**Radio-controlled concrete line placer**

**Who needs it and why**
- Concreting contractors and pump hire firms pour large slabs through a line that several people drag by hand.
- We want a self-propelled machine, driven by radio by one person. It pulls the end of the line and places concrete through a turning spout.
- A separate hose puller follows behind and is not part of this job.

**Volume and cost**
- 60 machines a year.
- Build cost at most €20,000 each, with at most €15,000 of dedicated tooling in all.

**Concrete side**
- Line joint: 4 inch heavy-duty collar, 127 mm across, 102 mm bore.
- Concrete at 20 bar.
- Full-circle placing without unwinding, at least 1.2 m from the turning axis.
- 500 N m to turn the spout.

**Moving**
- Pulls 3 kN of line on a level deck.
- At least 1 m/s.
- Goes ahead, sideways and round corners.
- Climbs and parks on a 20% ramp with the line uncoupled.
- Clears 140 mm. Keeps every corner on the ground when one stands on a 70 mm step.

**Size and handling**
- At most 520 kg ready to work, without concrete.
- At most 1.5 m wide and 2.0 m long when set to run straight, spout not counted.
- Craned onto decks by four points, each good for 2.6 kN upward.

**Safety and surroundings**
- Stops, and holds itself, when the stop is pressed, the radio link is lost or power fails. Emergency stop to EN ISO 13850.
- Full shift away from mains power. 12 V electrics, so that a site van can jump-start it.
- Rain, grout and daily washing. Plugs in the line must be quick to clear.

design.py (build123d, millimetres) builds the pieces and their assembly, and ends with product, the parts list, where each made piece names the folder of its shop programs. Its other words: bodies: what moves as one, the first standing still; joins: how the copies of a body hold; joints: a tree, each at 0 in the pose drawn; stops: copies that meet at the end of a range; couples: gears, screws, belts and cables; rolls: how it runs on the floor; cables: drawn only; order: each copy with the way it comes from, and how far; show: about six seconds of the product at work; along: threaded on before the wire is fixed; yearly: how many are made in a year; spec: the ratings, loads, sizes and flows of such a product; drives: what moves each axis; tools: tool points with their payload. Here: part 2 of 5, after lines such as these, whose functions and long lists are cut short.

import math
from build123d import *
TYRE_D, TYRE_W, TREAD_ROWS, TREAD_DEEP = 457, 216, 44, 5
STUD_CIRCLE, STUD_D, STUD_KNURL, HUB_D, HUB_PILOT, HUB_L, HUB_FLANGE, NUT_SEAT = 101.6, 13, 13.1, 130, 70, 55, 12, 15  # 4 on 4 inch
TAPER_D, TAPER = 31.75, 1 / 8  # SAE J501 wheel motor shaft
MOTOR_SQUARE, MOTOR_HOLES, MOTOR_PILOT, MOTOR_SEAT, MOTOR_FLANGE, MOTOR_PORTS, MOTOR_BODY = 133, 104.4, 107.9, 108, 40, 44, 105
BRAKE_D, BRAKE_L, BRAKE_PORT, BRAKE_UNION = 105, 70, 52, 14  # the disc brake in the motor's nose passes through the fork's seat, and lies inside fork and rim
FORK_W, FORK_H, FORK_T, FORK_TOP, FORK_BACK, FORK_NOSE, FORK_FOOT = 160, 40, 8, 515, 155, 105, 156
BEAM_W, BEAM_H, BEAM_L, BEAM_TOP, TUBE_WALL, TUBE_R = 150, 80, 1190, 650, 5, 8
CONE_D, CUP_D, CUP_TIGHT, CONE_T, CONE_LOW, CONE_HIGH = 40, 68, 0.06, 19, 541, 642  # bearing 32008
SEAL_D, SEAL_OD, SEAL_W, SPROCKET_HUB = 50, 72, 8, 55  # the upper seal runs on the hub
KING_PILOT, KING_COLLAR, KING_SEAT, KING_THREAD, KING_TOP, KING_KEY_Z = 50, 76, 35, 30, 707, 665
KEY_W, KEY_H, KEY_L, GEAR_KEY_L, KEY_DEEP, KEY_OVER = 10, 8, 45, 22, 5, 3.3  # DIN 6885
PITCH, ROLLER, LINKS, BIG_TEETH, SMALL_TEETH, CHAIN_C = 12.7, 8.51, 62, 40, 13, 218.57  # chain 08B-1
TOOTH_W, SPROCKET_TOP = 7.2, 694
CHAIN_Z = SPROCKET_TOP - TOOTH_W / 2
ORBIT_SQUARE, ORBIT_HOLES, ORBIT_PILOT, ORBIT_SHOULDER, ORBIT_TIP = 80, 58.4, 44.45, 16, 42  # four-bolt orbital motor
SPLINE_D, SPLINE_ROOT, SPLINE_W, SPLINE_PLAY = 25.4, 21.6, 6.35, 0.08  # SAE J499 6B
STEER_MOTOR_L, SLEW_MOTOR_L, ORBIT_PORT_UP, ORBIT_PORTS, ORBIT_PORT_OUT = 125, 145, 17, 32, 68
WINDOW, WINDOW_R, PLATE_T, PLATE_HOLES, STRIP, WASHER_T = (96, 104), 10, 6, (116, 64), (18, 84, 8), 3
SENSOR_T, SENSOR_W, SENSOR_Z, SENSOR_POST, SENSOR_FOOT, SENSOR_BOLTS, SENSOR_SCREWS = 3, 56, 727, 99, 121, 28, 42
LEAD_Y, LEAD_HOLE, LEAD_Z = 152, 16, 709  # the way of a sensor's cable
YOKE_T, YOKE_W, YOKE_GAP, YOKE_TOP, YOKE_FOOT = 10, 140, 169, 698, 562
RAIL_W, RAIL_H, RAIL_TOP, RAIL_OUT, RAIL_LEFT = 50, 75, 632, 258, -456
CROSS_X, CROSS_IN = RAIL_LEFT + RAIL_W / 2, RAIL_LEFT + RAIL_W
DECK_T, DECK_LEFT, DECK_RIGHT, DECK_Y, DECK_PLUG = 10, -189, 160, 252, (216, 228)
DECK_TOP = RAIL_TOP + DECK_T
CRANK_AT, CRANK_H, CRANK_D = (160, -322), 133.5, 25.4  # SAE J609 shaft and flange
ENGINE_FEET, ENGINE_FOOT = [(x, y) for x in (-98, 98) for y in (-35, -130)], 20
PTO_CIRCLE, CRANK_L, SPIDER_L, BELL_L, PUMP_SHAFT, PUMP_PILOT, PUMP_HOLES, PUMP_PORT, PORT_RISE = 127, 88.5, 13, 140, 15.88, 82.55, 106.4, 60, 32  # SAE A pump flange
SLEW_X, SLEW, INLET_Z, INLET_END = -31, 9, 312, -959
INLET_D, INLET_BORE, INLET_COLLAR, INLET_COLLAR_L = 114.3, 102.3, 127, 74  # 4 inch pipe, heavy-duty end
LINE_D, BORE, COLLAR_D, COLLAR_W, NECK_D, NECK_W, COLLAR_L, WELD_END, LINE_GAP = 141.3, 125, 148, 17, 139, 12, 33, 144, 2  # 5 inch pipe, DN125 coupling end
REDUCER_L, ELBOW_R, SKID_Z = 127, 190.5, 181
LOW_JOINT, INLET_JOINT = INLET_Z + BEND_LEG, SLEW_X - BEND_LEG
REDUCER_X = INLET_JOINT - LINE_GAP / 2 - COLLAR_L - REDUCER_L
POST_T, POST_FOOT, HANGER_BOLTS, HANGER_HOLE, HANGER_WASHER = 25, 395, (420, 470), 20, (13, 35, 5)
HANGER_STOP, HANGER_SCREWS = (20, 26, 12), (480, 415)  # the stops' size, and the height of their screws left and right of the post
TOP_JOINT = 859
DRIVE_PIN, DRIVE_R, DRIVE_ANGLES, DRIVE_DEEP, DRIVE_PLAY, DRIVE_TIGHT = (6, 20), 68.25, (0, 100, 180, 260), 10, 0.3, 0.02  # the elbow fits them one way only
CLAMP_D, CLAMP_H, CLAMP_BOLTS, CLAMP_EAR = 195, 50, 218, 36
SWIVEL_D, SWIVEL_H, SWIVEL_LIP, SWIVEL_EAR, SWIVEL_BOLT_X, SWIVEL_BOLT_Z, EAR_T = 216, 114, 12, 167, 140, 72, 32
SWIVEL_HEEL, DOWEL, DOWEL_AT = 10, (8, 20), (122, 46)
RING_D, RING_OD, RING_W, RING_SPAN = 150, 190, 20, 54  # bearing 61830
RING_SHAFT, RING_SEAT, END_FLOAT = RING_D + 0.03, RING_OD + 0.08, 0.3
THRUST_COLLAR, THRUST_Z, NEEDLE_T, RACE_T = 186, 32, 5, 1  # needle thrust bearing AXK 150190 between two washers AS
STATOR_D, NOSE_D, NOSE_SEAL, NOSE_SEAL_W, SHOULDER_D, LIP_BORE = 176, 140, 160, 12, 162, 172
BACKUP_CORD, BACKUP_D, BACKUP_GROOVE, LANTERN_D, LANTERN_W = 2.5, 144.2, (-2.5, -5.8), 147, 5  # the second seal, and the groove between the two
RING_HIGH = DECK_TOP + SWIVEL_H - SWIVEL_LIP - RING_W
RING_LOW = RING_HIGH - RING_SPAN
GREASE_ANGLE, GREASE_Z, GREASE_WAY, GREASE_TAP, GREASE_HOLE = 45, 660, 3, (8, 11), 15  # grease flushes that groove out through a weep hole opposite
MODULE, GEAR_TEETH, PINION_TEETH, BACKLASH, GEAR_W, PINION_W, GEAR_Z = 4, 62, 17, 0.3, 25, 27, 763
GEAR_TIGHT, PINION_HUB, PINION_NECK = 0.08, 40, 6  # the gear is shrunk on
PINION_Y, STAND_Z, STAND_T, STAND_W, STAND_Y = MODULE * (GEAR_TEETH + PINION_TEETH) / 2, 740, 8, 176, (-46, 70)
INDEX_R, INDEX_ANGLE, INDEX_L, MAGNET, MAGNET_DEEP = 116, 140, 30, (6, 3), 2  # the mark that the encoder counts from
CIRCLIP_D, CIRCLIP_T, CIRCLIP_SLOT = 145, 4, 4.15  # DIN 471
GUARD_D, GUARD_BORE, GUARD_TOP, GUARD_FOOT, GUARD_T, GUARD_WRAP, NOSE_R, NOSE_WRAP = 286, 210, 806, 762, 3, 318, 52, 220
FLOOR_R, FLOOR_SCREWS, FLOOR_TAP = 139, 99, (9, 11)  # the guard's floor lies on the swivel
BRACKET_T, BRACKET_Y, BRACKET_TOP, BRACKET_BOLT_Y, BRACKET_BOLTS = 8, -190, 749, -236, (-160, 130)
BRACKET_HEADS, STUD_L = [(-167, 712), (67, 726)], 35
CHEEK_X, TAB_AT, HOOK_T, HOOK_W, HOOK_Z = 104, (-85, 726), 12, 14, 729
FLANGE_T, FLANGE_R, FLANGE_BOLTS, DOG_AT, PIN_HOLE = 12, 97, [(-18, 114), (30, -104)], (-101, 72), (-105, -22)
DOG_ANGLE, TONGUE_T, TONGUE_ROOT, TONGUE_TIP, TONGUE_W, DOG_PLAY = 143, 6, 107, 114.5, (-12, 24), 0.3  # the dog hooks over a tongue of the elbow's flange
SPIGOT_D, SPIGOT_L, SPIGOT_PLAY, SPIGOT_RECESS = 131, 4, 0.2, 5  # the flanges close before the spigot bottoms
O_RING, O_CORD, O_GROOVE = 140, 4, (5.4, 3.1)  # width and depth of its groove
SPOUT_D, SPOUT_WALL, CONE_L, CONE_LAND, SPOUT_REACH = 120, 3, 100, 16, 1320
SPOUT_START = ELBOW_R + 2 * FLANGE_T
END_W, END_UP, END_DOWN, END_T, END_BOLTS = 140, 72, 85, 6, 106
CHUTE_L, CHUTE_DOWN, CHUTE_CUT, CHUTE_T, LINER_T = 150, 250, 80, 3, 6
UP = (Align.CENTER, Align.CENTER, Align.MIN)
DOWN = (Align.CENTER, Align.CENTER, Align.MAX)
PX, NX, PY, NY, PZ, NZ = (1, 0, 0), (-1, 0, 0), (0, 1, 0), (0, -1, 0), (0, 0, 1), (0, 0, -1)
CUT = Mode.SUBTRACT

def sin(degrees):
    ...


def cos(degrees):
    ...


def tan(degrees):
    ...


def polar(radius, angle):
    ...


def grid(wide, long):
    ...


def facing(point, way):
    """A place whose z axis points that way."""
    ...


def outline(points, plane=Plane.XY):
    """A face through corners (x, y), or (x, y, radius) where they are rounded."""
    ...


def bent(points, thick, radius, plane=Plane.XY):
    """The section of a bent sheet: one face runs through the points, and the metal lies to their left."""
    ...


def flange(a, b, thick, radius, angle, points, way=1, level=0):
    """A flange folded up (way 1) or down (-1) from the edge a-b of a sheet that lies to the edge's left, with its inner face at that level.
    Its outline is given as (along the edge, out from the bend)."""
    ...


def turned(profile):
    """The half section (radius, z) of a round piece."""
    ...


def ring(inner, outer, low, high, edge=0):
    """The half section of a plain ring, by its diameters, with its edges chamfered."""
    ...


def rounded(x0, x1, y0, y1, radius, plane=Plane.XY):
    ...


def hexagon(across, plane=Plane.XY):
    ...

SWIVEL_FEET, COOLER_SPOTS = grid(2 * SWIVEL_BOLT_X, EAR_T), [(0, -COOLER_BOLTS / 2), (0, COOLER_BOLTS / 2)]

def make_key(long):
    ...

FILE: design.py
def make_bearing_cone():
    """Inner ring with its rollers, which are drawn as one band; its back lies at z = CONE_T."""
    with BuildPart() as cone:
        revolve(turned([(CONE_D / 2, 0), (23.5, 0), (23.5, 2.5), (28.82, 2.5), (32, 15.4), (26.5, 16), (26.5, CONE_T), (CONE_D / 2, CONE_T, 1)]))
    return cone.part


def make_shaft_seal(shaft):
    a, b, wide = shaft / 2, SEAL_OD / 2, SEAL_W
    with BuildPart() as seal:
        revolve(turned([(a, 0), (b, 0), (b, wide), (b - 2.5, wide), (b - 2.5, 2.5), (a + 3, 2.5), (a + 3, 0.85 * wide), (a + 1, 0.85 * wide), (a, 0.65 * wide), (a + 1, 0.3 * wide), (a, 0.15 * wide)]))
    return seal.part


def make_kingpin_nut():
    with BuildPart() as nut:
        revolve(turned([(KING_THREAD / 2, 0), (21, 0), (22.5, 1.5), (22.5, 7.5), (19, 10.5), (KING_THREAD / 2, 10.5)]))
        with PolarLocations(22.5, 4):
            Box(4, 5, 22, mode=CUT)
    return nut.part


def make_grease_nipple():
    with BuildPart() as nipple:
        revolve(turned([(0, -5.5), (3, -5.5), (3, 3), (2.45, 4.4), (2.45, 5.8), (3.25, 6.8), (3.25, 7.9), (1.6, 10.5), (0, 10.5)]))
        extrude(hexagon(7), 3)
    return nipple.part


def pitch_radius(teeth):
    return PITCH / 2 / sin(180 / teeth)


def spline_face(play):
    """Six straight-sided teeth, one toward +x; in a hub they are wider and deeper by the play."""
    with BuildSketch() as face:
        with PolarLocations(0, 3, angular_range=180):
            Rectangle(SPLINE_D + 5 * play, SPLINE_W + play)
        Circle((SPLINE_ROOT + play) / 2)
    return face.sketch


def sprocket(teeth, hub, foot):
    """ISO 606 teeth, centred on z = 0 with a gap toward +x; the hub reaches down to foot."""
    p, seat, flank, t = pitch_radius(teeth), 0.505 * ROLLER, 0.12 * ROLLER * (teeth + 2), 70 - 45 / teeth
    tips = p + 0.32 * ROLLER
    end, (fx, fy) = (p - seat * cos(t), seat * sin(t)), (p - (seat + flank) * cos(t), (seat + flank) * sin(t))
    far, r = math.hypot(fx, fy), tips + 0.3
    turn = math.atan2(fy, fx) - math.acos((far**2 + r**2 - flank**2) / (2 * far * r))
    tip = (r * math.cos(turn), r * math.sin(turn))
    a = (math.atan2(end[1] - fy, end[0] - fx) + math.atan2(tip[1] - fy, tip[0] - fx)) / 2
    on = (fx + flank * math.cos(a), fy + flank * math.sin(a))
    with BuildPart() as wheel:
        with BuildSketch(mode=Mode.PRIVATE) as gap:
            with BuildLine():
                ThreePointArc(end, (p - seat, 0), (end[0], -end[1]))
                ThreePointArc((end[0], -end[1]), (on[0], -on[1]), (tip[0], -tip[1]))
                Polyline((tip[0], -tip[1]), (r + 1, -tip[1]), (r + 1, tip[1]), tip)
                ThreePointArc(tip, on, end)
            make_face()
        with BuildSketch(Plane.XY.offset(-TOOTH_W / 2)):
            Circle(tips)
            with PolarLocations(0, teeth):
                add(gap.sketch, mode=CUT)
        extrude(amount=TOOTH_W)
        Cylinder(hub / 2, CHAIN_Z - foot, align=DOWN)
    return wheel.part


def make_kingpin_sprocket():
    with BuildPart() as wheel:
        add(sprocket(BIG_TEETH, SPROCKET_HUB, CONE_HIGH))
        Hole(KING_SEAT / 2)
        Box(KING_SEAT + 2 * KEY_OVER, KEY_W, 200, mode=CUT)
    return wheel.part


def make_motor_sprocket():
    with BuildPart() as wheel:
        add(sprocket(SMALL_TEETH, 39, BEAM_TOP + ORBIT_SHOULDER))
        extrude(spline_face(SPLINE_PLAY), 50, both=True, mode=CUT)
    return wheel.part


CHAIN_LEAN = math.degrees(math.asin((pitch_radius(BIG_TEETH) - pitch_radius(SMALL_TEETH)) / CHAIN_C))
CHAIN_RUN = CHAIN_C * cos(CHAIN_LEAN) / PITCH  # in pitches


def make_chain():
    """Round the kingpin's sprocket at the origin and the motor's on +x; the plates of each side are drawn as one."""
    big, small, wrap = pitch_radius(BIG_TEETH), pitch_radius(SMALL_TEETH), SMALL_TEETH * (0.5 - CHAIN_LEAN / 180)
    pins = []
    for s in range(LINKS):
        if s < CHAIN_RUN:
            pins.append(Vector(*polar(big, 90 - CHAIN_LEAN)) + Vector(*polar(s * PITCH, -CHAIN_LEAN)))
        elif s < CHAIN_RUN + wrap:
            pins.append(Vector(CHAIN_C, 0) + Vector(*polar(small, 90 - CHAIN_LEAN - (s - CHAIN_RUN) * 360 / SMALL_TEETH)))
        elif s < 2 * CHAIN_RUN + wrap:
            pins.append(Vector(CHAIN_C, 0) + Vector(*polar(small, CHAIN_LEAN - 90)) - Vector(*polar((s - CHAIN_RUN - wrap) * PITCH, CHAIN_LEAN)))
        else:
            pins.append(Vector(*polar(big, CHAIN_LEAN - 90 - (s - 2 * CHAIN_RUN - wrap) * 360 / BIG_TEETH)))
    outward = [(pins[(k + 1) % LINKS] - pins[k - 1]).normalized().rotate(Axis.Z, 90) for k in range(LINKS)]
    edge = lambda off: [tuple(pin + way * off)[:2] for pin, way in zip(pins, outward)]
    with BuildPart() as chain:
        for level in (-7.25, 3.9):
            extrude(outline(edge(5.9), Plane.XY.offset(level)), 3.35)
        extrude(outline(edge(-5.9)), 10, both=True, mode=CUT)
        with Locations(*pins):
            Cylinder(ROLLER / 2, 7.8)
    return chain.part


def orbital_motor_case(long):
    """Its face lies at z = 0 and its ports point to +x."""
    half, port = ORBIT_SQUARE / 2, ORBIT_PORT_UP - long
    with BuildPart() as case:
        extrude(rounded(-half, half, -half, half, 8), -16)
        revolve(turned([(0, 3), (ORBIT_PILOT / 2, 3), (ORBIT_PILOT / 2, -16), (36, -16), (36, -30), (45, -38), (45, 53 - long), (44, 52 - long), (44, 44 - long), (45, 43 - long), (45, -long, 3), (0, -long)]))
        with Locations((35, 0, port)):
            Box(24, 60, 30)
        for side in (-1, 1):
            extrude(hexagon(19, Plane((47, side * ORBIT_PORTS / 2, port), x_dir=PZ, z_dir=PX)), ORBIT_PORT_OUT - 47)  # hose unions
        with Locations(*grid(ORBIT_HOLES, ORBIT_HOLES)):
            Hole(5, 16)  # M10
        Hole(15.05, 60)
    return case.part


def make_steering_motor_case():
    return orbital_motor_case(STEER_MOTOR_L)


def make_slew_motor_case():
    return orbital_motor_case(SLEW_MOTOR_L)


def make_orbital_motor_shaft():
    r = SPLINE_D / 2
    with BuildPart() as shaft:
        extrude(spline_face(0), ORBIT_TIP)
        revolve(turned([(0, 0), (r, 0), (r, ORBIT_TIP - 0.5), (r - 0.5, ORBIT_TIP), (0, ORBIT_TIP)]), mode=Mode.INTERSECT)
        revolve(turned([(0, -59.9), (15, -59.9), (15, ORBIT_SHOULDER), (0, ORBIT_SHOULDER)]))
        with Locations((0, 0, ORBIT_TIP)):
            Hole(4, 18)  # M8
    return shaft.part


def make_end_washer():
    with BuildPart() as washer:
        revolve(ring(9, 35, 0, WASHER_T))
    return washer.part


def make_motor_plate():
    """It slides on an axle to tension the chain, or on the motor stand."""
    with BuildPart() as plate:
        with BuildSketch():
            RectangleRounded(BEAM_W - 8, 96, 8)
            Circle(ORBIT_PILOT / 2 + 0.275, mode=CUT)
            with Locations(*grid(ORBIT_HOLES, ORBIT_HOLES)):
                Circle(5.5, mode=CUT)
            with Locations(*grid(*PLATE_HOLES)):
                SlotOverall(17, 9, rotation=90, mode=CUT)
        extrude(amount=PLATE_T)
    return plate.part


def make_nut_strip():
    """Welded inside the axle, it takes two bolts of a motor plate."""
    with BuildPart() as strip:
        with BuildSketch():
            RectangleRounded(*STRIP[:2], 3)
        extrude(amount=-STRIP[2])
        with GridLocations(0, PLATE_HOLES[1], 1, 2):
            Hole(4)  # M8
    return strip.part


def make_sensor_bracket():
    """Stands inside the chain's loop and reaches over the kingpin, which lies at the origin."""
    high = SENSOR_Z - BEAM_TOP
    with BuildPart() as bracket:
        extrude(bent([(-22, high), (SENSOR_POST - SENSOR_T, high), (SENSOR_POST - SENSOR_T, 0), (SENSOR_FOOT + 14, 0)], SENSOR_T, SENSOR_T, Plane.YZ), SENSOR_W / 2, both=True)
        with GridLocations(SENSOR_SCREWS, 0, 2, 1):
            Hole(2.25)
        with Locations((0, SENSOR_FOOT)), GridLocations(SENSOR_BOLTS, 0, 2, 1):
            Hole(3.3)
        with Locations(facing((0, SENSOR_POST, LEAD_Z - BEAM_TOP), PY)):
            Hole(LEAD_HOLE / 2, 2 * SENSOR_T)
    return bracket.part


def make_angle_sensor():
    with BuildPart() as sensor:
        with BuildSketch():
            SlotOverall(SENSOR_SCREWS + 12, 14)
        extrude(amount=-8)
        Cylinder(17, 12, align=DOWN)
        with Locations(facing((0, 10, -6), PY)):
            Cylinder(5, 16, align=UP)
        with GridLocations(SENSOR_SCREWS, 0, 2, 1):
            Hole(2)  # M4
    return sensor.part


def make_sensor_magnet():
    with BuildPart() as magnet:
        extrude(hexagon(17), 6)
        Cylinder(4, 11, align=DOWN)
    return magnet.part


# ---------------------------------------------------------------- wheels; z points outward along the axle, from the hub's face


def make_wheel_motor_case():
    """Its mounting face lies at z = 0 and its ports point to +y. In its nose, springs clamp the brake's discs on the output shaft until oil at the small union lifts them."""
    half, body, brake = MOTOR_SQUARE / 2, MOTOR_BODY / 2, BRAKE_D / 2
    with BuildPart() as case:
        extrude(rounded(-half, half, -half, half, 14), -MOTOR_FLANGE)
        revolve(turned([(0, 82), (38, 82), (41, 79), (41, BRAKE_L), (brake - 3, BRAKE_L), (brake, BRAKE_L - 3), (brake, 14), (MOTOR_PILOT / 2 - 1, 14),
                        (MOTOR_PILOT / 2, 13), (MOTOR_PILOT / 2, -MOTOR_FLANGE), (body, -MOTOR_FLANGE), (body, -66), (body - 1, -67),
                        (body - 1, -75), (body, -76), (body, -102), (body - 1, -103), (body, -104), (body, -120, 4), (0, -120)]))
        for k in range(7):
            extrude(hexagon(14, Plane((*polar(40, 90 + k * 360 / 7), -120))), -6)  # through-bolts
        for side in (-1, 1):
            extrude(hexagon(24, Plane((side * MOTOR_PORTS / 2, half, -MOTOR_FLANGE / 2), x_dir=PX, z_dir=PY)), 24)  # hose unions
        release = Plane((0, half, -BRAKE_PORT), x_dir=PX, z_dir=PY)
        extrude(rounded(-12, 12, MOTOR_FLANGE / 2 - BRAKE_PORT, 11, 6, release), -half / 2)  # boss for the brake's release port, G1/8
        extrude(hexagon(BRAKE_UNION, release), 24)
        with Locations(*grid(MOTOR_HOLES, MOTOR_HOLES)):
            Hole(6.75, MOTOR_FLANGE)
        with Locations((0, 0, 82)):
            Hole(17.55, 120)
    return case.part


def make_wheel_motor_shaft():
    r, nose, end = TAPER_D / 2, 82 - FORK_BACK, -NUT_SEAT - 2
    with BuildPart() as shaft:
        revolve(turned([(0, nose - 119.9), (17.5, nose - 119.9), (17.5, nose + 4), (r, nose + 4), (r, -HUB_L), (r - (HUB_L + end) * TAPER / 2, end), (12.7, end), (12.7, 5), (11.7, 6), (0, 6)]))
        with Locations((14, 0, -36)):
            Box(8.6, 7.94, 25)  # its key
    return shaft.part


def make_castle_nut():
    with BuildPart() as nut:
        extrude(hexagon(38), 12)
        Cylinder(17.5, 18, align=UP)
        with Locations((0, 0, 18)), PolarLocations(0, 3, angular_range=180):
            Box(40, 5, 10, mode=CUT)
        Hole(12.7)
    return nut.part


HUB_BARREL, HUB_RECESS, HUB_NOSE, HUB_KEY = 62, 56, 6, (8, 18.6)


def make_wheel_hub():
    r, pilot, barrel = HUB_D / 2, HUB_PILOT / 2, HUB_BARREL / 2
    with BuildPart() as hub:
        revolve(turned([(TAPER_D / 2, -HUB_L), (barrel - 1, -HUB_L), (barrel, 1 - HUB_L), (barrel, -HUB_FLANGE - 14), (barrel + 7, -HUB_FLANGE - 7), (barrel + 7, -HUB_FLANGE), (r - 1, -HUB_FLANGE), (r, 1 - HUB_FLANGE),
                        (r, -1), (r - 1, 0), (pilot, 0), (pilot, HUB_NOSE - 1), (pilot - 1, HUB_NOSE), (HUB_RECESS / 2, HUB_NOSE), (HUB_RECESS / 2, -NUT_SEAT),
                        (TAPER_D / 2 - (HUB_L - NUT_SEAT) * TAPER / 2, -NUT_SEAT)]))
        Box(HUB_KEY[1], HUB_KEY[0], 3 * HUB_L, align=(Align.MIN, Align.CENTER, Align.CENTER), mode=CUT)
        with PolarLocations(STUD_CIRCLE / 2, 4):
            Hole(STUD_D / 2)
    return hub.part


def make_wheel_stud():
    with BuildPart() as stud:
        revolve(turned([(0, -HUB_FLANGE - 4), (9, -HUB_FLANGE - 4), (9, -HUB_FLANGE), (STUD_KNURL / 2, -HUB_FLANGE), (STUD_KNURL / 2, -1), (6, -0.5), (6, 29), (5, 30), (0, 30)]))
    return stud.part


RIM_SEAT, RIM_HALF, RIM_DISC = 101, 89, 4


def make_rim():
    side = [(114, RIM_HALF + 8), (111, RIM_HALF), (RIM_SEAT, RIM_HALF), (RIM_SEAT, 62), (84, 40)]
    with BuildPart() as rim:
        revolve(bent([(r, -z) for r, z in side] + side[::-1], 2.5, 2.5, Plane.XZ))
        revolve(turned([(HUB_PILOT / 2 + 0.2, 0), (82.5, 0), (82.5, 22), (81, 22), (76, RIM_DISC, 7), (HUB_PILOT / 2 + 0.2, RIM_DISC)]))
        with PolarLocations(STUD_CIRCLE / 2, 4):
            Hole(6.75)
        with Locations(Rot(0, 0, 225) * Pos(91, 0, 51) * Rot(0, -40, 0)):
            Cylinder(6.5, 12, align=UP)
            Cylinder(4, 28, align=UP)  # valve
    return rim.part


def make_tyre():
    """Turf tread: five staggered rows of blocks between two ribbed shoulders."""
    r, half = TYRE_D / 2, TYRE_W / 2
    outer = [(RIM_SEAT, RIM_HALF - 14), (RIM_SEAT, RIM_HALF - 4), (RIM_SEAT + 4, RIM_HALF - 0.5), (112, RIM_HALF - 0.5), (118, RIM_HALF + 9), (142, half, 50), (172, half, 70), (r - 13, half - 13, 38), (r, 36, 150)]
    inner = [(r - 16, 36), (r - 28, half - 28, 25), (160, half - 9, 60)]
    side = inner + outer
    with BuildPart() as tyre:
        revolve(turned(side + [(p[0], -p[1], *p[2:]) for p in side[::-1]]))
        crown = lambda z: r - max(abs(z) - 36, 0) * 13 / (half - 49) - TREAD_DEEP
        for z in (-62, -37, -12, 12, 37, 62):
            revolve(ring(2 * crown(z), TYRE_D + 10, z - 2.5, z + 2.5), mode=CUT)
        for k, z in enumerate((-49.5, -24.5, 0, 24.5, 49.5)):
            with Locations((0, 0, z)), PolarLocations(crown(z) + 8, TREAD_ROWS, start_angle=k % 2 * 180 / TREAD_ROWS):
                Box(14, 7, 24, rotation=((-1) ** k * 18, 0, 0), mode=CUT)
        for way in (-1, 1):
            groove = outline([(crown(62) + 1, 62 * way), (r + 5, 62 * way), (r + 5, (half + 5) * way), (181, (half + 5) * way), (181, (half - 1) * way), (200, (half - 15) * way), (212, (half - 31) * way)], Plane.XZ)
            with PolarLocations(0, TREAD_ROWS, start_angle=180 / TREAD_ROWS):
                add(Solid.extrude(groove, (0, 8, 0)), mode=CUT)
    return tyre.part


# ---------------------------------------------------------------- concrete line


def make_inlet_collar():
    r, pipe = INLET_COLLAR / 2, INLET_D / 2
    with BuildPart() as collar:
        revolve(turned([(INLET_BORE / 2, 0), (r - 1, 0), (r, 1), (r, COLLAR_W), (pipe, COLLAR_W), (pipe, COLLAR_W + NECK_W), (r, COLLAR_W + NECK_W), (r, 56), (pipe + 1, 66), (pipe + 1, INLET_COLLAR_L - 2),
                        (pipe - 1, INLET_COLLAR_L), (INLET_BORE / 2, INLET_COLLAR_L)]))
    return collar.part


INLET_L = REDUCER_X - INLET_END - INLET_COLLAR_L


def make_inlet_pipe():
    with BuildPart() as pipe:
        revolve(ring(INLET_BORE, INLET_D, 0, INLET_L))
    return pipe.part


def weld_elbow(outer, bore, radius):
    """Rises from the origin along z and turns toward +y."""
    with BuildPart() as elbow:
        with BuildSketch():
            Circle(outer / 2)
            Circle(bore / 2, mode=CUT)
        revolve(axis=Axis((0, radius, 0), NX), revolution_arc=90)
    return elbow.part


def make_upper_elbow():
    return weld_elbow(LINE_D, BORE, ELBOW_R)


def make_reducer():
    with BuildPart() as reducer:
        revolve(turned([(INLET_BORE / 2, 0), (INLET_D / 2, 0), (INLET_D / 2, 22, 60), (LINE_D / 2, REDUCER_L - 22, 60), (LINE_D / 2, REDUCER_L), (BORE / 2, REDUCER_L), (BORE / 2, REDUCER_L - 22, 60), (INLET_BORE / 2, 22, 60)]))
    return reducer.part


def coupling_end(z, way):
    """The DN125 collar and neck, from the pipe's end face at z."""
    r = COLLAR_D / 2
    return [(BORE / 2, z), (r - 1, z), (r, z + way), (r, z + way * COLLAR_W), (NECK_D / 2, z + way * COLLAR_W), (NECK_D / 2, z + way * (COLLAR_W + NECK_W))]


def make_weld_collar():
    r = WELD_END / 2
    with BuildPart() as collar:
        revolve(turned([*coupling_end(0, 1), (r, COLLAR_W + NECK_W), (r, COLLAR_L - 2), (r - 2, COLLAR_L), (BORE / 2, COLLAR_L)]))
    return collar.part


DRIVE_SPOTS = [polar(DRIVE_R, angle) for angle in DRIVE_ANGLES]


def make_drive_collar():
    """The upper elbow's collar, which the rotor's pins turn."""
    with BuildPart() as collar:
        add(make_weld_collar())
        with Locations(*[facing((x, y, 0), NZ) for x, y in DRIVE_SPOTS]):
            Hole((DRIVE_PIN[0] + DRIVE_PLAY) / 2, DRIVE_DEEP)
    return collar.part


def make_lower_elbow():
    """A wear part between two couplings, which comes out to clear a plug."""
    with BuildPart() as bend:
        add(weld_elbow(LINE_D, BORE, ELBOW_R))
        with Locations((0, 0, -COLLAR_L), facing((0, ELBOW_R + COLLAR_L, ELBOW_R), NY)):
            add(make_weld_collar())
    return bend.part


def make_pipe_hanger():
    """A fin on the pipe; x and y are the machine's x and z. Its wide holes let both couplings close before it is clamped."""
    foot, top, half, ear = INLET_Z + INLET_D / 2, HANGER_BOLTS[1] + 25, RAIL_W / 2, RAIL_W / 2 + STUD_L
    with BuildPart() as hanger:
        extrude(outline([(REDUCER_X - 110, foot), (REDUCER_X, foot), (CROSS_X + half, POST_FOOT, 8), (CROSS_X + ear, POST_FOOT), (CROSS_X + ear, HANGER_SCREWS[1] + 15), (CROSS_X + half, top, 15),
                         (CROSS_X - ear, top, 3), (REDUCER_X - 110, foot + 10)]), YOKE_T / 2, both=True)
        with Locations(*[(CROSS_X, z) for z in HANGER_BOLTS]):
            Hole(HANGER_HOLE / 2)
    return hanger.part


def make_hanger_post():
    """Hangs from the pivot block; the hanger lies against y = 0."""
    with BuildPart() as post:
        with Locations((0, 0, POST_FOOT)):
            Box(RAIL_W, POST_T, RAIL_TOP - RAIL_H - POST_FOOT, align=(Align.CENTER, Align.MIN, Align.MIN))
        with Locations(*[facing((0, 0, z), NY) for z in HANGER_BOLTS]):
            Hole(6)  # M12
    return post.part


def make_hanger_washer():
    with BuildPart() as washer:
        revolve(ring(*HANGER_WASHER[:2], 0, HANGER_WASHER[2]))
    return washer.part


def make_hanger_stop():
    """Welded on the hanger beside its post; its screw bears on the post and takes the line's pull."""
    with BuildPart() as stop:
        Box(*HANGER_STOP, align=UP)
        Hole(4)  # M8
    return stop.part


def make_skid():
    """Keeps reinforcement off the lower elbow and its coupling; its top edge lies along the pipe."""
    deep = INLET_Z - INLET_D / 2 - SKID_Z
    with BuildPart() as skid:
        extrude(outline([(-150, 0), (-150, -10), (-95, -deep, 30), (-15, -deep, 25), (0, 0)]), BRACKET_T / 2, both=True)
    return skid.part


def make_coupling_half():
    """Half of a two-bolt DN125 coupling, on +y; the joint of the pipes lies at z = 0."""
    r, h, lip = CLAMP_D / 2, CLAMP_H / 2, COLLAR_W + LINE_GAP / 2
    with BuildPart() as half:
        revolve(turned([(NECK_D / 2 + 0.5, -h), (r, -h, 5), (r, 8 - h), (r - 4, 11 - h), (r - 4, h - 11), (r, h - 8), (r, h, 5), (NECK_D / 2 + 0.5, h)]), revolution_arc=180)
        extrude(rounded(-CLAMP_BOLTS / 2 - 26, CLAMP_BOLTS / 2 + 26, 1 - h, h - 1, 18, Plane.XZ), -CLAMP_EAR)
        with PolarLocations(r - 4, 3, start_angle=65, angular_range=75):
            Box(7, 6, CLAMP_H - 14)  # ribs
        revolve(turned([(0, -h), (NECK_D / 2 + 0.5, -h), (NECK_D / 2 + 0.5, -lip), (COLLAR_D / 2, -lip), (COLLAR_D / 2, -14), (85, -14), (85, 14), (COLLAR_D / 2, 14), (COLLAR_D / 2, lip),
                        (NECK_D / 2 + 0.5, lip), (NECK_D / 2 + 0.5, h), (0, h)]), mode=CUT)
        split(bisect_by=Plane.XZ.offset(-1.5), keep=Keep.BOTTOM)
        with Locations(*[facing((side * CLAMP_BOLTS / 2, CLAMP_EAR, 0), PY) for side in (-1, 1)]):
            Hole(8.75)
            Cylinder(19, 40, align=UP, mode=CUT)
    return half.part


def make_coupling_gasket():
    lip = COLLAR_D / 2 - 1  # free; the collars stretch it
    with BuildPart() as gasket:
        revolve(turned([(lip, -14), (85, -14, 3), (85, 14, 3), (lip, 14), (lip, 4), (80, 7), (80, -7), (lip, -4)]))
    return gasket.part


SWIVEL_DRAFT = 1.5


def swivel_blank(stock):
    """The outside of a swivel half as cast, drawn toward +y, with stock under its foot, on its top and on its split face."""
    ears = [(SWIVEL_EAR, -2 * stock - 4), (SWIVEL_EAR, SWIVEL_BOLT_Z + 14, 25), (SWIVEL_BOLT_X - 8, SWIVEL_H - 5, 25)]
    with BuildPart() as blank:
        with Locations((0, 0, -2 * stock - 4)):
            Cylinder(SWIVEL_D / 2, SWIVEL_H + 2 * stock + 10, align=UP)
        split(bisect_by=Plane.XZ.offset(stock), keep=Keep.BOTTOM)
        extrude(outline(ears + [(-p[0], *p[1:]) for p in ears[::-1]], Plane.XZ.offset(stock)), EAR_T + stock, dir=PY, taper=SWIVEL_DRAFT)
        split(bisect_by=Plane((0, SWIVEL_D / 2, SWIVEL_H + stock / 2), z_dir=(0, sin(SWIVEL_DRAFT), cos(SWIVEL_DRAFT))), keep=Keep.BOTTOM)
        split(bisect_by=Plane((0, SWIVEL_D / 2, -stock / 2), z_dir=(0, -sin(SWIVEL_DRAFT), cos(SWIVEL_DRAFT))), keep=Keep.TOP)
        fillet(blank.edges().filter_by(GeomType.LINE).filter_by(Axis.Z).filter_by_position(Axis.Y, EAR_T - 1, EAR_T + 1).filter_by_position(Axis.X, -SWIVEL_D / 2, SWIVEL_D / 2), 6)
    return blank.part

SWIVEL_STOCK, SWIVEL_FOOT_BORE, FOOT_TAP = 3, STATOR_D + 1, (24, 30)
FLOOR_SPOTS = [polar(FLOOR_SCREWS, 45 + 90 * k) for k in range(4)]


def make_swivel_half():
    """Two of them close face to face, on dowels, round the stator's shoulder and the bearings, without pinching these."""
    low, high = SWIVEL_HEEL, SWIVEL_H - SWIVEL_LIP + END_FLOAT
    with BuildPart() as half:
        add(swivel_blank(SWIVEL_STOCK))
        split(bisect_by=Plane.XY, keep=Keep.TOP)
        split(bisect_by=Plane.XY.offset(SWIVEL_H), keep=Keep.BOTTOM)
        split(bisect_by=Plane.XZ, keep=Keep.BOTTOM)
        revolve(turned([(0, 0), (SWIVEL_FOOT_BORE / 2, 0), (SWIVEL_FOOT_BORE / 2, low), (RING_SEAT / 2, low), (RING_SEAT / 2, high), (LIP_BORE / 2, high), (LIP_BORE / 2, SWIVEL_H), (0, SWIVEL_H)]), mode=CUT)
        with Locations(*[facing((side * SWIVEL_BOLT_X, 0, SWIVEL_BOLT_Z), PY) for side in (-1, 1)]):
            Hole(8.75)
        with Locations(*[(x, y) for x, y in SWIVEL_FEET if y > 0]):
            Hole(6, FOOT_TAP[0])  # M12
            Hole(5.1, FOOT_TAP[1])
        with Locations(*[facing((side * DOWEL_AT[0], 0, DOWEL_AT[1]), NY) for side in (-1, 1)]):
            Hole(DOWEL[0] / 2, DOWEL[1] / 2 + 1)
        with Locations(*[(x, y, SWIVEL_H) for x, y in FLOOR_SPOTS if y > 0]):
            Hole(2.5, FLOOR_TAP[0])  # M5
            Hole(2.1, FLOOR_TAP[1])
        with Locations(Rot(0, 0, GREASE_ANGLE) * facing((SWIVEL_D / 2, 0, GREASE_Z - DECK_TOP), PX)):
            Hole(GREASE_HOLE / 2, 20)  # lets a grease gun in, or what weeps out
    return half.part


STATOR_FOOT, STATOR_RIM = LOW_JOINT + LINE_GAP / 2 - RING_LOW, DECK_TOP + SWIVEL_HEEL - RING_LOW
NOSE_L, STATOR_RELIEF, STATOR_LAND, SEAL_GROOVE = 35, 175, NOSE_D + 0.6, (-16, -16 - NOSE_SEAL_W - 1)
LANTERN = [GREASE_Z - RING_LOW + side * LANTERN_W / 2 for side in (1, -1)]
STATOR_GROOVES = [(BACKUP_D, BACKUP_GROOVE), (LANTERN_D, LANTERN), (NOSE_SEAL, SEAL_GROOVE)]
GREASE_PORT, WEEP_PORT = [Rot(0, 0, GREASE_ANGLE + turn) * facing((RING_OD / 2, 0, GREASE_Z - RING_LOW), PX) for turn in (-90, 90)]
WEEP_D, PORT_DEEP = 4, (RING_OD - LANTERN_D) / 2 + 1


def make_stator():
    """The fixed end of the swivel; the lower bearing stands on it at z = 0. What passes the U-cup leaves by the weep hole, below the O-ring."""
    r, neck, land, flare = RING_OD / 2, STATOR_FOOT + COLLAR_W + NECK_W, STATOR_LAND / 2, -NOSE_L - 10
    with BuildPart() as stator:
        revolve(turned([*coupling_end(STATOR_FOOT, 1), (COLLAR_D / 2, neck), (COLLAR_D / 2, flare - 25), (STATOR_D / 2, flare), (STATOR_D / 2, STATOR_RIM), (r - 1, STATOR_RIM), (r, STATOR_RIM + 1),
                        (r, -0.5), (r - 0.5, 0), (STATOR_RELIEF / 2, 0), (STATOR_RELIEF / 2, -0.5), (land + 0.5, -0.5), (land, -1), (land, -NOSE_L - 1), (BORE / 2, -NOSE_L - 1)]))
        for d, (high, low) in STATOR_GROOVES:
            revolve(ring(NOSE_D, d, low, high), mode=CUT)
        with Locations(GREASE_PORT):
            Hole(3, GREASE_TAP[0])  # M6
            Hole(2.5, GREASE_TAP[1])
            Hole(GREASE_WAY / 2, PORT_DEEP)
        with Locations(WEEP_PORT):
            Hole(WEEP_D / 2, PORT_DEEP)
    return stator.part


ROTOR_TOP, CLIP_GROOVE = TOP_JOINT - LINE_GAP / 2 - RING_LOW, GEAR_Z + GEAR_W - RING_LOW
ROTOR_KEY_Z = GEAR_Z + GEAR_W / 2 - RING_LOW


def make_rotor(stock=0):
    """The turning pipe; its lower bearing begins at z = 0, and its collar carries the line's thrust. Stock is what the lathe leaves for grinding."""
    r, nose, groove, neck, collar = (RING_SHAFT + stock) / 2, (NOSE_D + stock) / 2, CIRCLIP_SLOT, ROTOR_TOP - COLLAR_W - NECK_W, THRUST_COLLAR / 2
    with BuildPart() as rotor:
        revolve(turned([(BORE / 2, -NOSE_L), (NOSE_D / 2 - 1, -NOSE_L), (nose, 3 + 1.5 * stock - NOSE_L), (nose, 0), (RING_D / 2 - 1, 0), (r, 1 + stock / 2), (r, RING_W), (SHOULDER_D / 2, RING_W),
                        (SHOULDER_D / 2 + 1, RING_W + 1), (collar, RING_W + 1), (collar, THRUST_Z), (r, THRUST_Z),
                        (r, CLIP_GROOVE), (CIRCLIP_D / 2, CLIP_GROOVE), (CIRCLIP_D / 2, CLIP_GROOVE + groove), (r, CLIP_GROOVE + groove), (r, CLIP_GROOVE + 12 - 1.5 * stock), (COLLAR_D / 2, CLIP_GROOVE + 15),
                        (COLLAR_D / 2, neck), *coupling_end(ROTOR_TOP, -1)[::-1]]))
        with Locations((RING_D / 2 - KEY_DEEP, 0, ROTOR_KEY_Z)):
            add(make_key(GEAR_KEY_L), mode=CUT)
        with Locations(*[(x, y, ROTOR_TOP) for x, y in DRIVE_SPOTS]):
            Hole((DRIVE_PIN[0] - DRIVE_TIGHT) / 2, DRIVE_DEEP)
    return rotor.part


def make_dowel(d, long):
    with BuildPart() as dowel:
        Cylinder(d / 2, long, align=UP)
        chamfer(dowel.edges().filter_by(GeomType.CIRCLE), d / 10)
    return dowel.part


def make_needle_cage():
    """The needles in their cage, drawn as one band on the washer that turns."""
    with BuildPart() as cage:
        revolve(ring(RING_D + 0.2, RING_OD - 0.6, 0, RACE_T))
        revolve(ring(RING_D + 4, RING_OD - 5, RACE_T, RACE_T + NEEDLE_T))
    return cage.part


def make_needle_washer():
    with BuildPart() as washer:
        revolve(ring(RING_D + 0.8, RING_OD - 0.1, 0, RACE_T))
    return washer.part


THRUST_RING_Z = THRUST_Z + NEEDLE_T + 2 * RACE_T
THRUST_RING_L = RING_SPAN - THRUST_RING_Z


def make_thrust_ring():
    """Takes the line's thrust from the needles to the upper bearing's outer ring and the housing's lip, past the balls."""
    a, b, top = RING_D / 2 + 1, RING_OD / 2 - 0.05, THRUST_RING_L
    with BuildPart() as thrust:
        revolve(turned([(a + 0.5, 0), (b - 0.5, 0), (b, 0.5), (b, top - 0.5), (b - 0.5, top), (STATOR_RELIEF / 2, top), (STATOR_RELIEF / 2, top - 1), (a, top - 1), (a, 0.5)]))
    return thrust.part


def make_swivel_seal():
    """A U-cup with its heel on z = 0; the lips are drawn free, and rotor and groove squeeze them."""
    a, b, high = NOSE_D / 2, NOSE_SEAL / 2, NOSE_SEAL_W
    with BuildPart() as seal:
        revolve(turned([(a + 0.4, 0), (b - 0.4, 0), (b - 0.3, 5), (b + 0.6, 10), (b - 1, high), (b - 3, high), ((a + b) / 2, 6, 1), (a + 3, high), (a + 1, high), (a - 0.6, 10), (a + 0.3, 5)]))
    return seal.part


def make_swivel_bearing_outer():
    with BuildPart() as outer:
        revolve(turned([(88, 0), (RING_OD / 2, 0, 1), (RING_OD / 2, RING_W, 1), (88, RING_W), (88, 14.6), (90.6, 10), (88, 5.4)]))
    return outer.part


def make_swivel_bearing_inner():
    """With its balls and seals, drawn as one ridge."""
    with BuildPart() as inner:
        revolve(turned([(RING_D / 2, 0, 1), (82, 0), (82, 1), (87.95, 1), (87.95, 5.45), (90.5, 10), (87.95, 14.55), (87.95, RING_W - 1), (82, RING_W - 1), (82, RING_W), (RING_D / 2, RING_W, 1)]))
    return inner.part


SPACER_L = GEAR_Z - RING_HIGH - RING_W


def make_gear_spacer():
    """It runs close in the housing's lip and the guard's floor, as a gap seal."""
    with BuildPart() as spacer:
        revolve(ring(RING_D + 0.2, LIP_BORE - 1, 0, SPACER_L, 0.5))
    return spacer.part


def gear_face(teeth):
    """Hobbed involute teeth, pressure angle 20 degrees, with a tooth toward +x."""
    pitch, nose, step = MODULE * teeth / 2, 0.2 * MODULE, 360 / teeth
    base, tip, deep = pitch * cos(20), pitch + MODULE, 1.25 * MODULE - nose
    land = math.pi * MODULE / 4 + BACKLASH / 2 - deep * tan(20) - nose / cos(20)  # half the flat of the hob's tip
    involute = lambda r: math.sqrt(r * r / base**2 - 1) - math.acos(base / r)
    flank = []  # radius, and angle from the tooth's middle
    for slope in (90, 50, 33, 25):  # the fillet that the hob's corner leaves
        x, y = deep / tan(slope) + nose * cos(slope), pitch - deep - nose * sin(slope)
        flank.append((math.hypot(x, y), step / 2 - math.degrees(math.atan2(x, y) - (deep / tan(slope) - land) / pitch)))
    first = max(base, flank[-1][0]) + 0.15 * MODULE
    for r in [first + (tip - first) * k / 4 for k in range(5)]:
        flank.append((r, math.degrees((math.pi * MODULE / 2 - BACKLASH) / 2 / pitch + involute(pitch) - involute(r))))
    (root, foot), crest = flank[0], flank[-1][1]
    tooth = [Edge.make_spline([Vector(*polar(r, side * angle)) for r, angle in flank]) for side in (-1, 1)]
    tooth += [Edge.make_three_point_arc(polar(tip, -crest), polar(tip, 0), polar(tip, crest)), Edge.make_three_point_arc(polar(root, foot), polar(root, step / 2), polar(root, step - foot))]
    return Face(Wire([edge.rotate(Axis.Z, k * step) for k in range(teeth) for edge in tooth]))


GEAR_BORE, PINION_BORE, PINION_L = RING_SHAFT - GEAR_TIGHT, SPLINE_ROOT + SPLINE_PLAY, PINION_NECK + PINION_W


def gear_bore(wide, bore):
    return turned([(0, 0), (bore / 2 + 0.5, 0), (bore / 2, 0.5), (bore / 2, wide - 0.5), (bore / 2 + 0.5, wide), (0, wide)])


def gear_blank(teeth, wide, bore, neck=0):
    """As turned; a pinion has a neck below its teeth."""
    with BuildPart() as blank:
        Cylinder(PINION_HUB / 2, neck + wide, align=UP)
        with Locations((0, 0, neck)):
            Cylinder(MODULE * (teeth + 2) / 2, wide, align=UP)
        revolve(gear_bore(neck + wide, bore), mode=CUT)
    return blank.part


def make_slew_gear():
    with BuildPart() as gear:
        extrude(gear_face(GEAR_TEETH), GEAR_W, dir=PZ)
        revolve(gear_bore(GEAR_W, GEAR_BORE), mode=CUT)
        Box(GEAR_BORE / 2 + KEY_OVER, KEY_W, GEAR_W, align=(Align.MIN, Align.CENTER, Align.MIN), mode=CUT)
        with Locations(facing((-INDEX_R, 0, 0), NZ)):
            Hole(MAGNET[0] / 2 + 0.05, MAGNET_DEEP)
    return gear.part


def make_slew_pinion():
    with BuildPart() as pinion:
        Cylinder(PINION_HUB / 2, PINION_NECK, align=UP)
        extrude(Pos(0, 0, PINION_NECK) * gear_face(PINION_TEETH), PINION_W, dir=PZ)
        revolve(gear_bore(PINION_L, PINION_BORE), mode=CUT)
        extrude(spline_face(SPLINE_PLAY), PINION_L, mode=CUT)
    return pinion.part


def make_index_magnet():
    with BuildPart() as magnet:
        Cylinder(MAGNET[0] / 2, MAGNET[1], align=UP)
    return magnet.part


def make_index_switch():
    """It screws up into the guard's floor, whose underside lies at z = 0."""
    with BuildPart() as switch:
        Cylinder(4, GUARD_T + 1.5, align=UP)
        extrude(hexagon(11), -8)
        Cylinder(4.5, INDEX_L, align=DOWN)
    return switch.part


def make_circlip():
    with BuildPart() as clip:
        revolve(ring(CIRCLIP_D, CIRCLIP_D + 22, 0, CIRCLIP_T), revolution_arc=352)
    return clip.part


def make_guard_ring():
    with BuildPart() as guard:
        with BuildSketch():
            Circle(GUARD_D / 2)
            with Locations((0, PINION_Y)):
                Circle(NOSE_R)  # over the pinion
            Circle(GUARD_BORE / 2, mode=CUT)
        extrude(amount=-PLATE_T)
    return guard.part


def make_guard_floor():
    """Shuts the guard from below; its notches pass the guard's tabs and a socket for the motor plate's bolts."""
    x, y = CHEEK_X + BRACKET_T - 1, TAB_AT[0] + 20
    with BuildPart() as floor:
        with BuildSketch():
            Circle(FLOOR_R)
            with Locations((0, PINION_Y)):
                Circle(NOSE_R)
                Circle(PINION_HUB / 2 + 3, mode=CUT)
                with Locations(*grid(*PLATE_HOLES)):
                    Circle(11, mode=CUT)
            Circle(LIP_BORE / 2, mode=CUT)
            for side in (-1, 1):
                add(outline([(side * x, y, 3), (side * 2 * x, y), (side * 2 * x, 2 * y), (side * x, 2 * y)]), mode=CUT)
        extrude(amount=GUARD_T)
        with Locations(*FLOOR_SPOTS):
            Hole(2.75)
        with Locations(polar(INDEX_R, INDEX_ANGLE)):
            Hole(4)  # M8 x 1
    return floor.part


def make_guard_wiper():
    """Closes the guard round the rotor against fingers and spilt concrete."""
    with BuildPart() as wiper:
        revolve(ring(RING_D + 2, GUARD_BORE + 30, -LINER_T, 0))
    return wiper.part


SKIRT_H = GUARD_TOP - PLATE_T - GUARD_FOOT


def make_guard_skirt():
    with BuildPart() as skirt:
        revolve(ring(GUARD_D - 2 * GUARD_T, GUARD_D, 0, SKIRT_H), revolution_arc=GUARD_WRAP)
    return skirt.part


def make_pinion_skirt():
    with BuildPart() as skirt:
        revolve(ring(2 * (NOSE_R - GUARD_T), 2 * NOSE_R, 0, SKIRT_H), revolution_arc=NOSE_WRAP)
    return skirt.part


def make_guard_tab():
    with BuildPart() as tab:
        extrude(outline([(-19, -16, 12), (19, -16, 12), (19, GUARD_FOOT - TAB_AT[1]), (-19, GUARD_FOOT - TAB_AT[1])]), BRACKET_T)
        Hole(5)
    return tab.part


HOOK_FACE = BRACKET_Y - BRACKET_T


def make_guard_hook():
    """From the guard's skirt down over the bracket; x and y are the machine's y and z."""
    r, out = -GUARD_D / 2, HOOK_FACE - HOOK_W
    with BuildPart() as hook:
        extrude(outline([(r, GUARD_FOOT + 26), (r - 8, GUARD_FOOT + 26), (r - 20, GUARD_FOOT + 4, 10), (out, GUARD_FOOT + 4, 10), (out, HOOK_Z - 12, 4), (HOOK_FACE, HOOK_Z - 12), (HOOK_FACE, BRACKET_TOP + 1), (r, BRACKET_TOP + 1)]), HOOK_T / 2, both=True)
        with Locations(facing((out, HOOK_Z, 0), NX)):
            Hole(3.3, 20)
    return hook.part


def make_guard_bracket():
    """Its foot's top lies at z = 0."""
    radius = 10
    root, long, top = HOOK_FACE - radius, DECK_RIGHT - DECK_LEFT, BRACKET_TOP - DECK_TOP - BRACKET_T - radius
    with BuildPart() as bracket:
        extrude(outline([(DECK_LEFT, -DECK_Y, 8), (DECK_RIGHT, -DECK_Y, 8), (DECK_RIGHT, root), (DECK_LEFT, root)]), -BRACKET_T)
        add(flange((DECK_RIGHT, root), (DECK_LEFT, root), BRACKET_T, radius, 90, [(0, 0), (long, 0), (long, top, 22), (50, top, 20), (0, top - 56, 20)]))
        with Locations(*[(x, BRACKET_BOLT_Y) for x in BRACKET_BOLTS]):
            Hole(5)
        with Locations(facing((SLEW_X, BRACKET_Y, HOOK_Z - DECK_TOP - BRACKET_T), PY)):
            Hole(3, 2 * BRACKET_T)  # M6
        with Locations(*[facing((x, BRACKET_Y, z - DECK_TOP - BRACKET_T), PY) for x, z in BRACKET_HEADS]):
            Hole(4, 2 * BRACKET_T)  # M8
    return bracket.part


def make_guard_cheek():
    """x and y are the machine's y and z."""
    with BuildPart() as cheek:
        extrude(outline([(BRACKET_Y, 664), (TAB_AT[0] + 22, TAB_AT[1] - 26, 12), (TAB_AT[0] + 22, BRACKET_TOP - 6, 8), (BRACKET_Y, BRACKET_TOP - 6)]), BRACKET_T)
        with Locations(TAB_AT):
            Hole(4)  # M8
    return cheek.part


# The spout's plates are drawn as the elbow sees them, with the bore at the origin
GROOVE_D = O_RING + 2 * O_CORD
FLANGE_HEAD = [(14, 96, 10), (3, 140, 16), (-84, 104, 4), (-73, 86, 6)]
TOWARD_DOG, STEP_W = Rot(0, 0, DOG_ANGLE), 14
TONGUE_STEP = [TOWARD_DOG * Pos(TONGUE_ROOT + STEP_W / 2, y, FLANGE_T) for y in TONGUE_W]  # ends of the cut that thins the tongue
DOG_STEP = [Pos(-DOG_AT[0], -DOG_AT[1]) * TOWARD_DOG * Pos(TONGUE_TIP + DOG_PLAY - STEP_W / 2, y) for y in (-32, 46)]  # ends of the cut under the dog


def step_face(ends):
    """What a cutter clears between those two places."""
    a, b = [end.position for end in ends]
    with BuildSketch(Plane.XY.offset(a.Z)) as cut, Locations(tuple((a + b) / 2)[:2]):
        SlotCenterToCenter((b - a).length, STEP_W, rotation=DOG_ANGLE + 90)
    return cut.sketch


def elbow_blank():
    with BuildPart() as plate:
        with BuildSketch():
            Circle(FLANGE_R)
            add(outline([(30, 40), *FLANGE_HEAD, (-123, -27, 14), (-20, -96), (32, -136, 20), (75, -55)]))
            add(TOWARD_DOG * rounded(FLANGE_R - 10, TONGUE_TIP, *TONGUE_W, 2))
            Circle(BORE / 2, mode=CUT)
            with Locations(*FLANGE_BOLTS):
                Circle(6.75, mode=CUT)
            with Locations(PIN_HOLE):
                Circle(4.5, mode=CUT)
        extrude(amount=FLANGE_T)
    return plate.part


def make_elbow_flange():
    with BuildPart() as plate:
        add(elbow_blank())
        revolve(ring(GROOVE_D - 2 * O_GROOVE[0], GROOVE_D, 0, O_GROOVE[1]), mode=CUT)  # for the O-ring
        Cylinder(SPIGOT_D / 2 + SPIGOT_PLAY, SPIGOT_RECESS, align=UP, mode=CUT)  # for the spout's spigot
        extrude(step_face(TONGUE_STEP), TONGUE_T - FLANGE_T, mode=CUT)
    return plate.part


def make_o_ring(bore, cord):
    with BuildPart() as seal:
        Torus((bore + cord) / 2, cord / 2)
    return seal.part


def make_spout_flange():
    """The larger plate, whose lower rim is the handle that it is carried by."""
    with BuildPart() as plate:
        with BuildSketch():
            Circle(FLANGE_R)
            add(outline([(30, 40), *FLANGE_HEAD[:2], (-120, 92, 25), (-152, 15, 110), (-108, -108, 110), (-10, -150, 110), (95, -122, 90), (140, -46, 20), (90, -4)]))
            Circle(SPIGOT_D / 2 + 0.1, mode=CUT)
            add(outline([(-124, -40, 6), (-91, -95, 80), (-12, -130, 6), (-10, -104, 6), (-72, -78, 80), (-102, -30, 6)]), mode=CUT)
            with Locations(*FLANGE_BOLTS, DOG_AT):
                Circle(6.75, mode=CUT)
        extrude(amount=FLANGE_T)
    return plate.part


def dog_blank():
    with BuildPart() as dog:
        extrude(outline([(-7, -36, 8), (25, 7, 4), (16, 28, 5), (-18, 17, 12), (-29, -14, 8)]), FLANGE_T)
        Hole(6.75)
    return dog.part


def make_flange_dog():
    """Hooks over the elbow flange's tongue: with the spigot it holds the spout while the two bolts are out."""
    with BuildPart() as dog:
        add(dog_blank())
        extrude(step_face(DOG_STEP), TONGUE_T + DOG_PLAY, mode=CUT)
    return dog.part


def make_flange_rib():
    """Stands on the elbow's back, against the flange at x = 0."""
    long, crown = 36, LINE_D / 2
    with BuildPart() as rib:
        with BuildSketch():
            add(outline([(0, crown - 10), (0, 124), (-6, 124), (-long, crown + 4), (-long, crown - 10)]))
            with Locations((0, -ELBOW_R)):
                Circle(ELBOW_R + crown, mode=CUT)
        extrude(amount=PLATE_T / 2, both=True)
    return rib.part


CONE_NOSE = -FLANGE_T - SPIGOT_L


def make_spout_cone():
    """Its shoulder lies on the spout's flange at z = 0, and its spigot reaches through into the elbow's."""
    inner, spigot = SPOUT_D / 2 - SPOUT_WALL, SPIGOT_D / 2
    with BuildPart() as cone:
        revolve(turned([(BORE / 2, CONE_NOSE), (spigot - 0.5, CONE_NOSE), (spigot, CONE_NOSE + 0.5), (spigot, 0), (BORE / 2 + 6, 0), (BORE / 2 + 6, CONE_LAND), (SPOUT_D / 2 + 1, CONE_L), (inner, CONE_L),
                        (inner, CONE_L - CONE_LAND / 2)]))
    return cone.part


SPOUT_L = SPOUT_REACH - SPOUT_START - CONE_L


def make_spout_tube():
    with BuildPart() as tube:
        revolve(ring(SPOUT_D - 2 * SPOUT_WALL, SPOUT_D, 0, SPOUT_L))
    return tube.part


def make_end_plate():
    with BuildPart() as plate:
        extrude(rounded(-END_W / 2, END_W / 2, -END_DOWN, END_UP, 3), END_T)
        Hole(SPOUT_D / 2 - SPOUT_WALL)
        with Locations(*grid(END_BOLTS, END_BOLTS)):
            Hole(4.5)
    return plate.part


CHUTE_LINE = [(0, END_UP), (CHUTE_L - CHUTE_CUT, END_UP), (CHUTE_L, END_UP - CHUTE_CUT), (CHUTE_L, -CHUTE_DOWN)]


def make_deflector():
    """Turns the stream down; it begins at y = 0 on top of its end plate."""
    with BuildPart() as hood:
        extrude(bent(CHUTE_LINE, CHUTE_T, CHUTE_T, Plane.YZ), END_W / 2, both=True)
    return hood.part


def make_deflector_side():
    top, front = END_UP + CHUTE_T, CHUTE_L + CHUTE_T
    with BuildPart() as side:
        extrude(outline([(0, top), (front - CHUTE_CUT - 2, top, 6), (front, top - CHUTE_CUT - 2, 6), (front, -CHUTE_DOWN, 4), (50, -CHUTE_DOWN, 10), (0, -END_DOWN - 20, 20)]), CHUTE_T)
    return side.part


def make_deflector_liner():
    with BuildPart() as liner:
        extrude(rounded(2 - END_W / 2, END_W / 2 - 2, -CHUTE_DOWN, END_UP - CHUTE_CUT - 8, 4), LINER_T)
    return liner.part


# ---------------------------------------------------------------- engine, as bought: the crankshaft leaves its flange at the origin, toward +y

CASE_FRONT, SHROUD_FRONT, RECOIL_FRONT, RECOIL_R, RECOIL_BOLTS = -160, -238, -300, 114, 30
FUEL_FOOT, FUEL_SEAM, FUEL_TOP, FUEL_CAP = 138, 193, 258, (26, -80)
AIR_X, AIR_Y, AIR_FOOT, AIR_SEAM, AIR_TOP = (-289, -109), (-248, -104), 150, 184, 263
CYLINDER_LEAN = 25


def across(y):
    """A plane square to the crankshaft, whose x and y are the engine's x and z and whose normal points to the starter."""
    return Plane.XZ.offset(-y)


def make_engine_block():
    bore = Plane((0, -85, 0), x_dir=PY, z_dir=(-cos(CYLINDER_LEAN), 0, sin(CYLINDER_LEAN)))
    with BuildPart() as block:
        extrude(outline([(-88, -115), (88, -115), (112, -60, 40), (112, 100, 45), (-60, 100), (-108, -20, 40)], across(-8)), -8 - CASE_FRONT)
        with Locations((0, -82, -CRANK_H)):
            Box(226, 130, ENGINE_FOOT, align=UP)  # feet
        with Locations(facing((0, -8, 0), PY)):
            Cylinder(PTO_CIRCLE / 2 + 12, 8, align=UP)
        extrude(rounded(-52, 52, -52, 52, 20, bore.offset(60)), 190)
        for k in range(8):
            extrude(rounded(-74, 74, -68, 68, 18, bore.offset(120 + 14 * k)), 4)  # cooling fins
        extrude(rounded(-50, 50, -46, 46, 22, bore.offset(250)), 26, taper=10)  # rocker cover
        extrude(rounded(-50, 95, -150, -10, 10, Plane.XY.offset(90)), FUEL_FOOT - 90)  # carries the tank
        extrude(rounded(-250, -170, -74, -15, 10, Plane.XY.offset(100)), 60)  # exhaust port
        with Locations(facing((122, CASE_FRONT, 45), PY)):
            Cylinder(36, 135, align=UP)  # starter motor
        extrude(outline([(110, 70), (150, 70), (192, 128), (160, 128)], across(-45)), 60)  # carries the regulator
        extrude(rounded(*AIR_X, *AIR_Y, 26, Plane.XY.offset(AIR_FOOT)), AIR_TOP - AIR_FOOT, mode=CUT)
        with Locations(*[(x, y, ENGINE_FOOT - CRANK_H) for x, y in ENGINE_FEET]):
            Hole(5.5, ENGINE_FOOT)
            Box(32, 36, 45, align=UP, mode=CUT)  # room for the nuts
        with Locations(facing((0, 0, 0), PY)):
            Hole(17.55, 100)
            with PolarLocations(PTO_CIRCLE / 2, 4, start_angle=45):
                Hole(4, 18)  # M8
    return block.part


def make_crankshaft():
    with BuildPart() as shaft:
        revolve(turned([(0, -99.9), (17.5, -99.9), (17.5, 8), (CRANK_D / 2, 8), (CRANK_D / 2, CRANK_L), (0, CRANK_L)]))
        with Locations((CRANK_D / 2, 0, CRANK_L - 27)):
            Box(5.6, 6.35, 50)  # its key
    return shaft.part


def make_fan_shroud():
    with BuildPart() as shroud:
        extrude(outline([(-206, 26, 10), (-110, -108, 120), (-30, -129, 100), (75, -129, 90), (128, -45, 110), (135, 102, 55), (-160, 102, 14)], across(CASE_FRONT)), CASE_FRONT - SHROUD_FRONT)
        fillet(shroud.edges().group_by(Axis.Y)[0], 9)
        extrude(rounded(-146, -117, -40, 50, 3, across(SHROUD_FRONT)), 1.5)
        extrude(rounded(-146, -100, 68, 76, 2, across(SHROUD_FRONT)), 4)  # lead clip
    return shroud.part


def make_recoil_cover():
    """z points away from the shroud."""
    high = SHROUD_FRONT - RECOIL_FRONT
    with BuildPart() as cover:
        revolve(bent([(0, high), (80, high), (101, 26), (104, 3), (RECOIL_R, 3)], -3, 5, Plane.XZ))
        with Locations((0, 0, high)):
            Cylinder(36, 2, align=UP)
            with PolarLocations(59, 32):
                Box(32, 4.5, 12, mode=CUT)
        for start in (32, 102, 175):
            for z in range(27, 55, 7):
                revolve(outline([(60, z), (110, z), (110, z + 4), (60, z + 4)], Plane((0, 0, 0), x_dir=(*polar(1, start), 0), z_dir=(*polar(1, start - 90), 0))), revolution_arc=46, mode=CUT)
        with PolarLocations(RECOIL_R - 4.5, 3, start_angle=RECOIL_BOLTS + 60):
            Hole(3, 4)  # to set it a sixth of a turn on
    return cover.part


def make_starter_pulley():
    with BuildPart() as pulley:
        revolve(turned([(0, 0), (96, 0), (94, 24), (76, SHROUD_FRONT - RECOIL_FRONT - 8), (0, SHROUD_FRONT - RECOIL_FRONT - 8)]))
    return pulley.part


def make_recoil_bolt():
    with BuildPart() as bolt:
        Cylinder(5, 1, align=UP)
        extrude(hexagon(8), 7)
    return bolt.part


def make_fuel_tank():
    plan = lambda inset, z: rounded(inset - 90, 130 - inset, inset - 234, 36 - inset, 44 - inset / 2, Plane.XY.offset(z))
    with BuildPart() as tank:
        loft([plan(16, FUEL_FOOT), plan(4, FUEL_SEAM - 24), plan(2, FUEL_SEAM)])
        loft([plan(2, FUEL_SEAM), plan(4, FUEL_SEAM + 25), plan(11, FUEL_TOP - 14), plan(19, FUEL_TOP - 4), plan(32, FUEL_TOP)])
        extrude(plan(-3, FUEL_SEAM - 2), 4)
        extrude(rounded(-26, 94, -200, 2, 24, Plane.XY.offset(FUEL_TOP)), 4, taper=55)
        extrude(rounded(-4, 72, -204, -128, 14, Plane.XY.offset(FUEL_TOP + 4)), -2.5, taper=55, mode=CUT)  # leaves a rib on either side
        extrude(outline([(-100, FUEL_FOOT), (0, FUEL_FOOT), (-28, FUEL_FOOT + 22, 20), (-100, FUEL_FOOT + 26)], across(-152)), 100, mode=CUT)
    return tank.part


def make_fuel_cap():
    with BuildPart() as cap:
        revolve(turned([(0, 0), (44, 0), (44, 24, 6), (20, 28), (0, 28)]))
        with PolarLocations(62, 10), Locations((0, 0, 5)):
            Cylinder(21, 30, align=UP, mode=CUT)
    return cap.part


def make_air_cleaner():
    (x0, x1), (y0, y1) = AIR_X, AIR_Y
    plan = lambda inset, z: rounded(x0 + inset, x1 - inset, y0 + inset, y1 - inset, 26, Plane.XY.offset(z))
    with BuildPart() as cleaner:
        loft([plan(4, AIR_SEAM), plan(11, AIR_TOP)])
        fillet(cleaner.edges().group_by(Axis.Z)[-1], 13)
        extrude(plan(0, AIR_FOOT), AIR_SEAM - AIR_FOOT)
        extrude(rounded(x0 + 4, x0 + 90, y0 + 3, CASE_FRONT - 8, 20, Plane.XY.offset(AIR_FOOT)), -22, taper=8)
        extrude(rounded(x0 + 14, x0 + 42, y0 + 16, CASE_FRONT - 10, 10, Plane.XY.offset(40)), AIR_FOOT - 50)  # elbow to the carburettor
        with Locations(facing((x0 + 80, y0 + 16, AIR_FOOT - 9), PX)):
            Cylinder(2, 222, align=UP)  # throttle rod
        with Locations(((x0 + x1) / 2 - 8, (y0 + y1) / 2, AIR_TOP)):
            Cylinder(34, 6, mode=CUT)
    return cleaner.part


def make_cleaner_knob():
    with BuildPart() as knob:
        Cylinder(12, 8, align=UP)
        with BuildSketch(Plane.XY.offset(8)):
            Ellipse(26, 19)
        extrude(amount=8)
        fillet(knob.edges().group_by(Axis.Z)[-1], 4)
    return knob.part
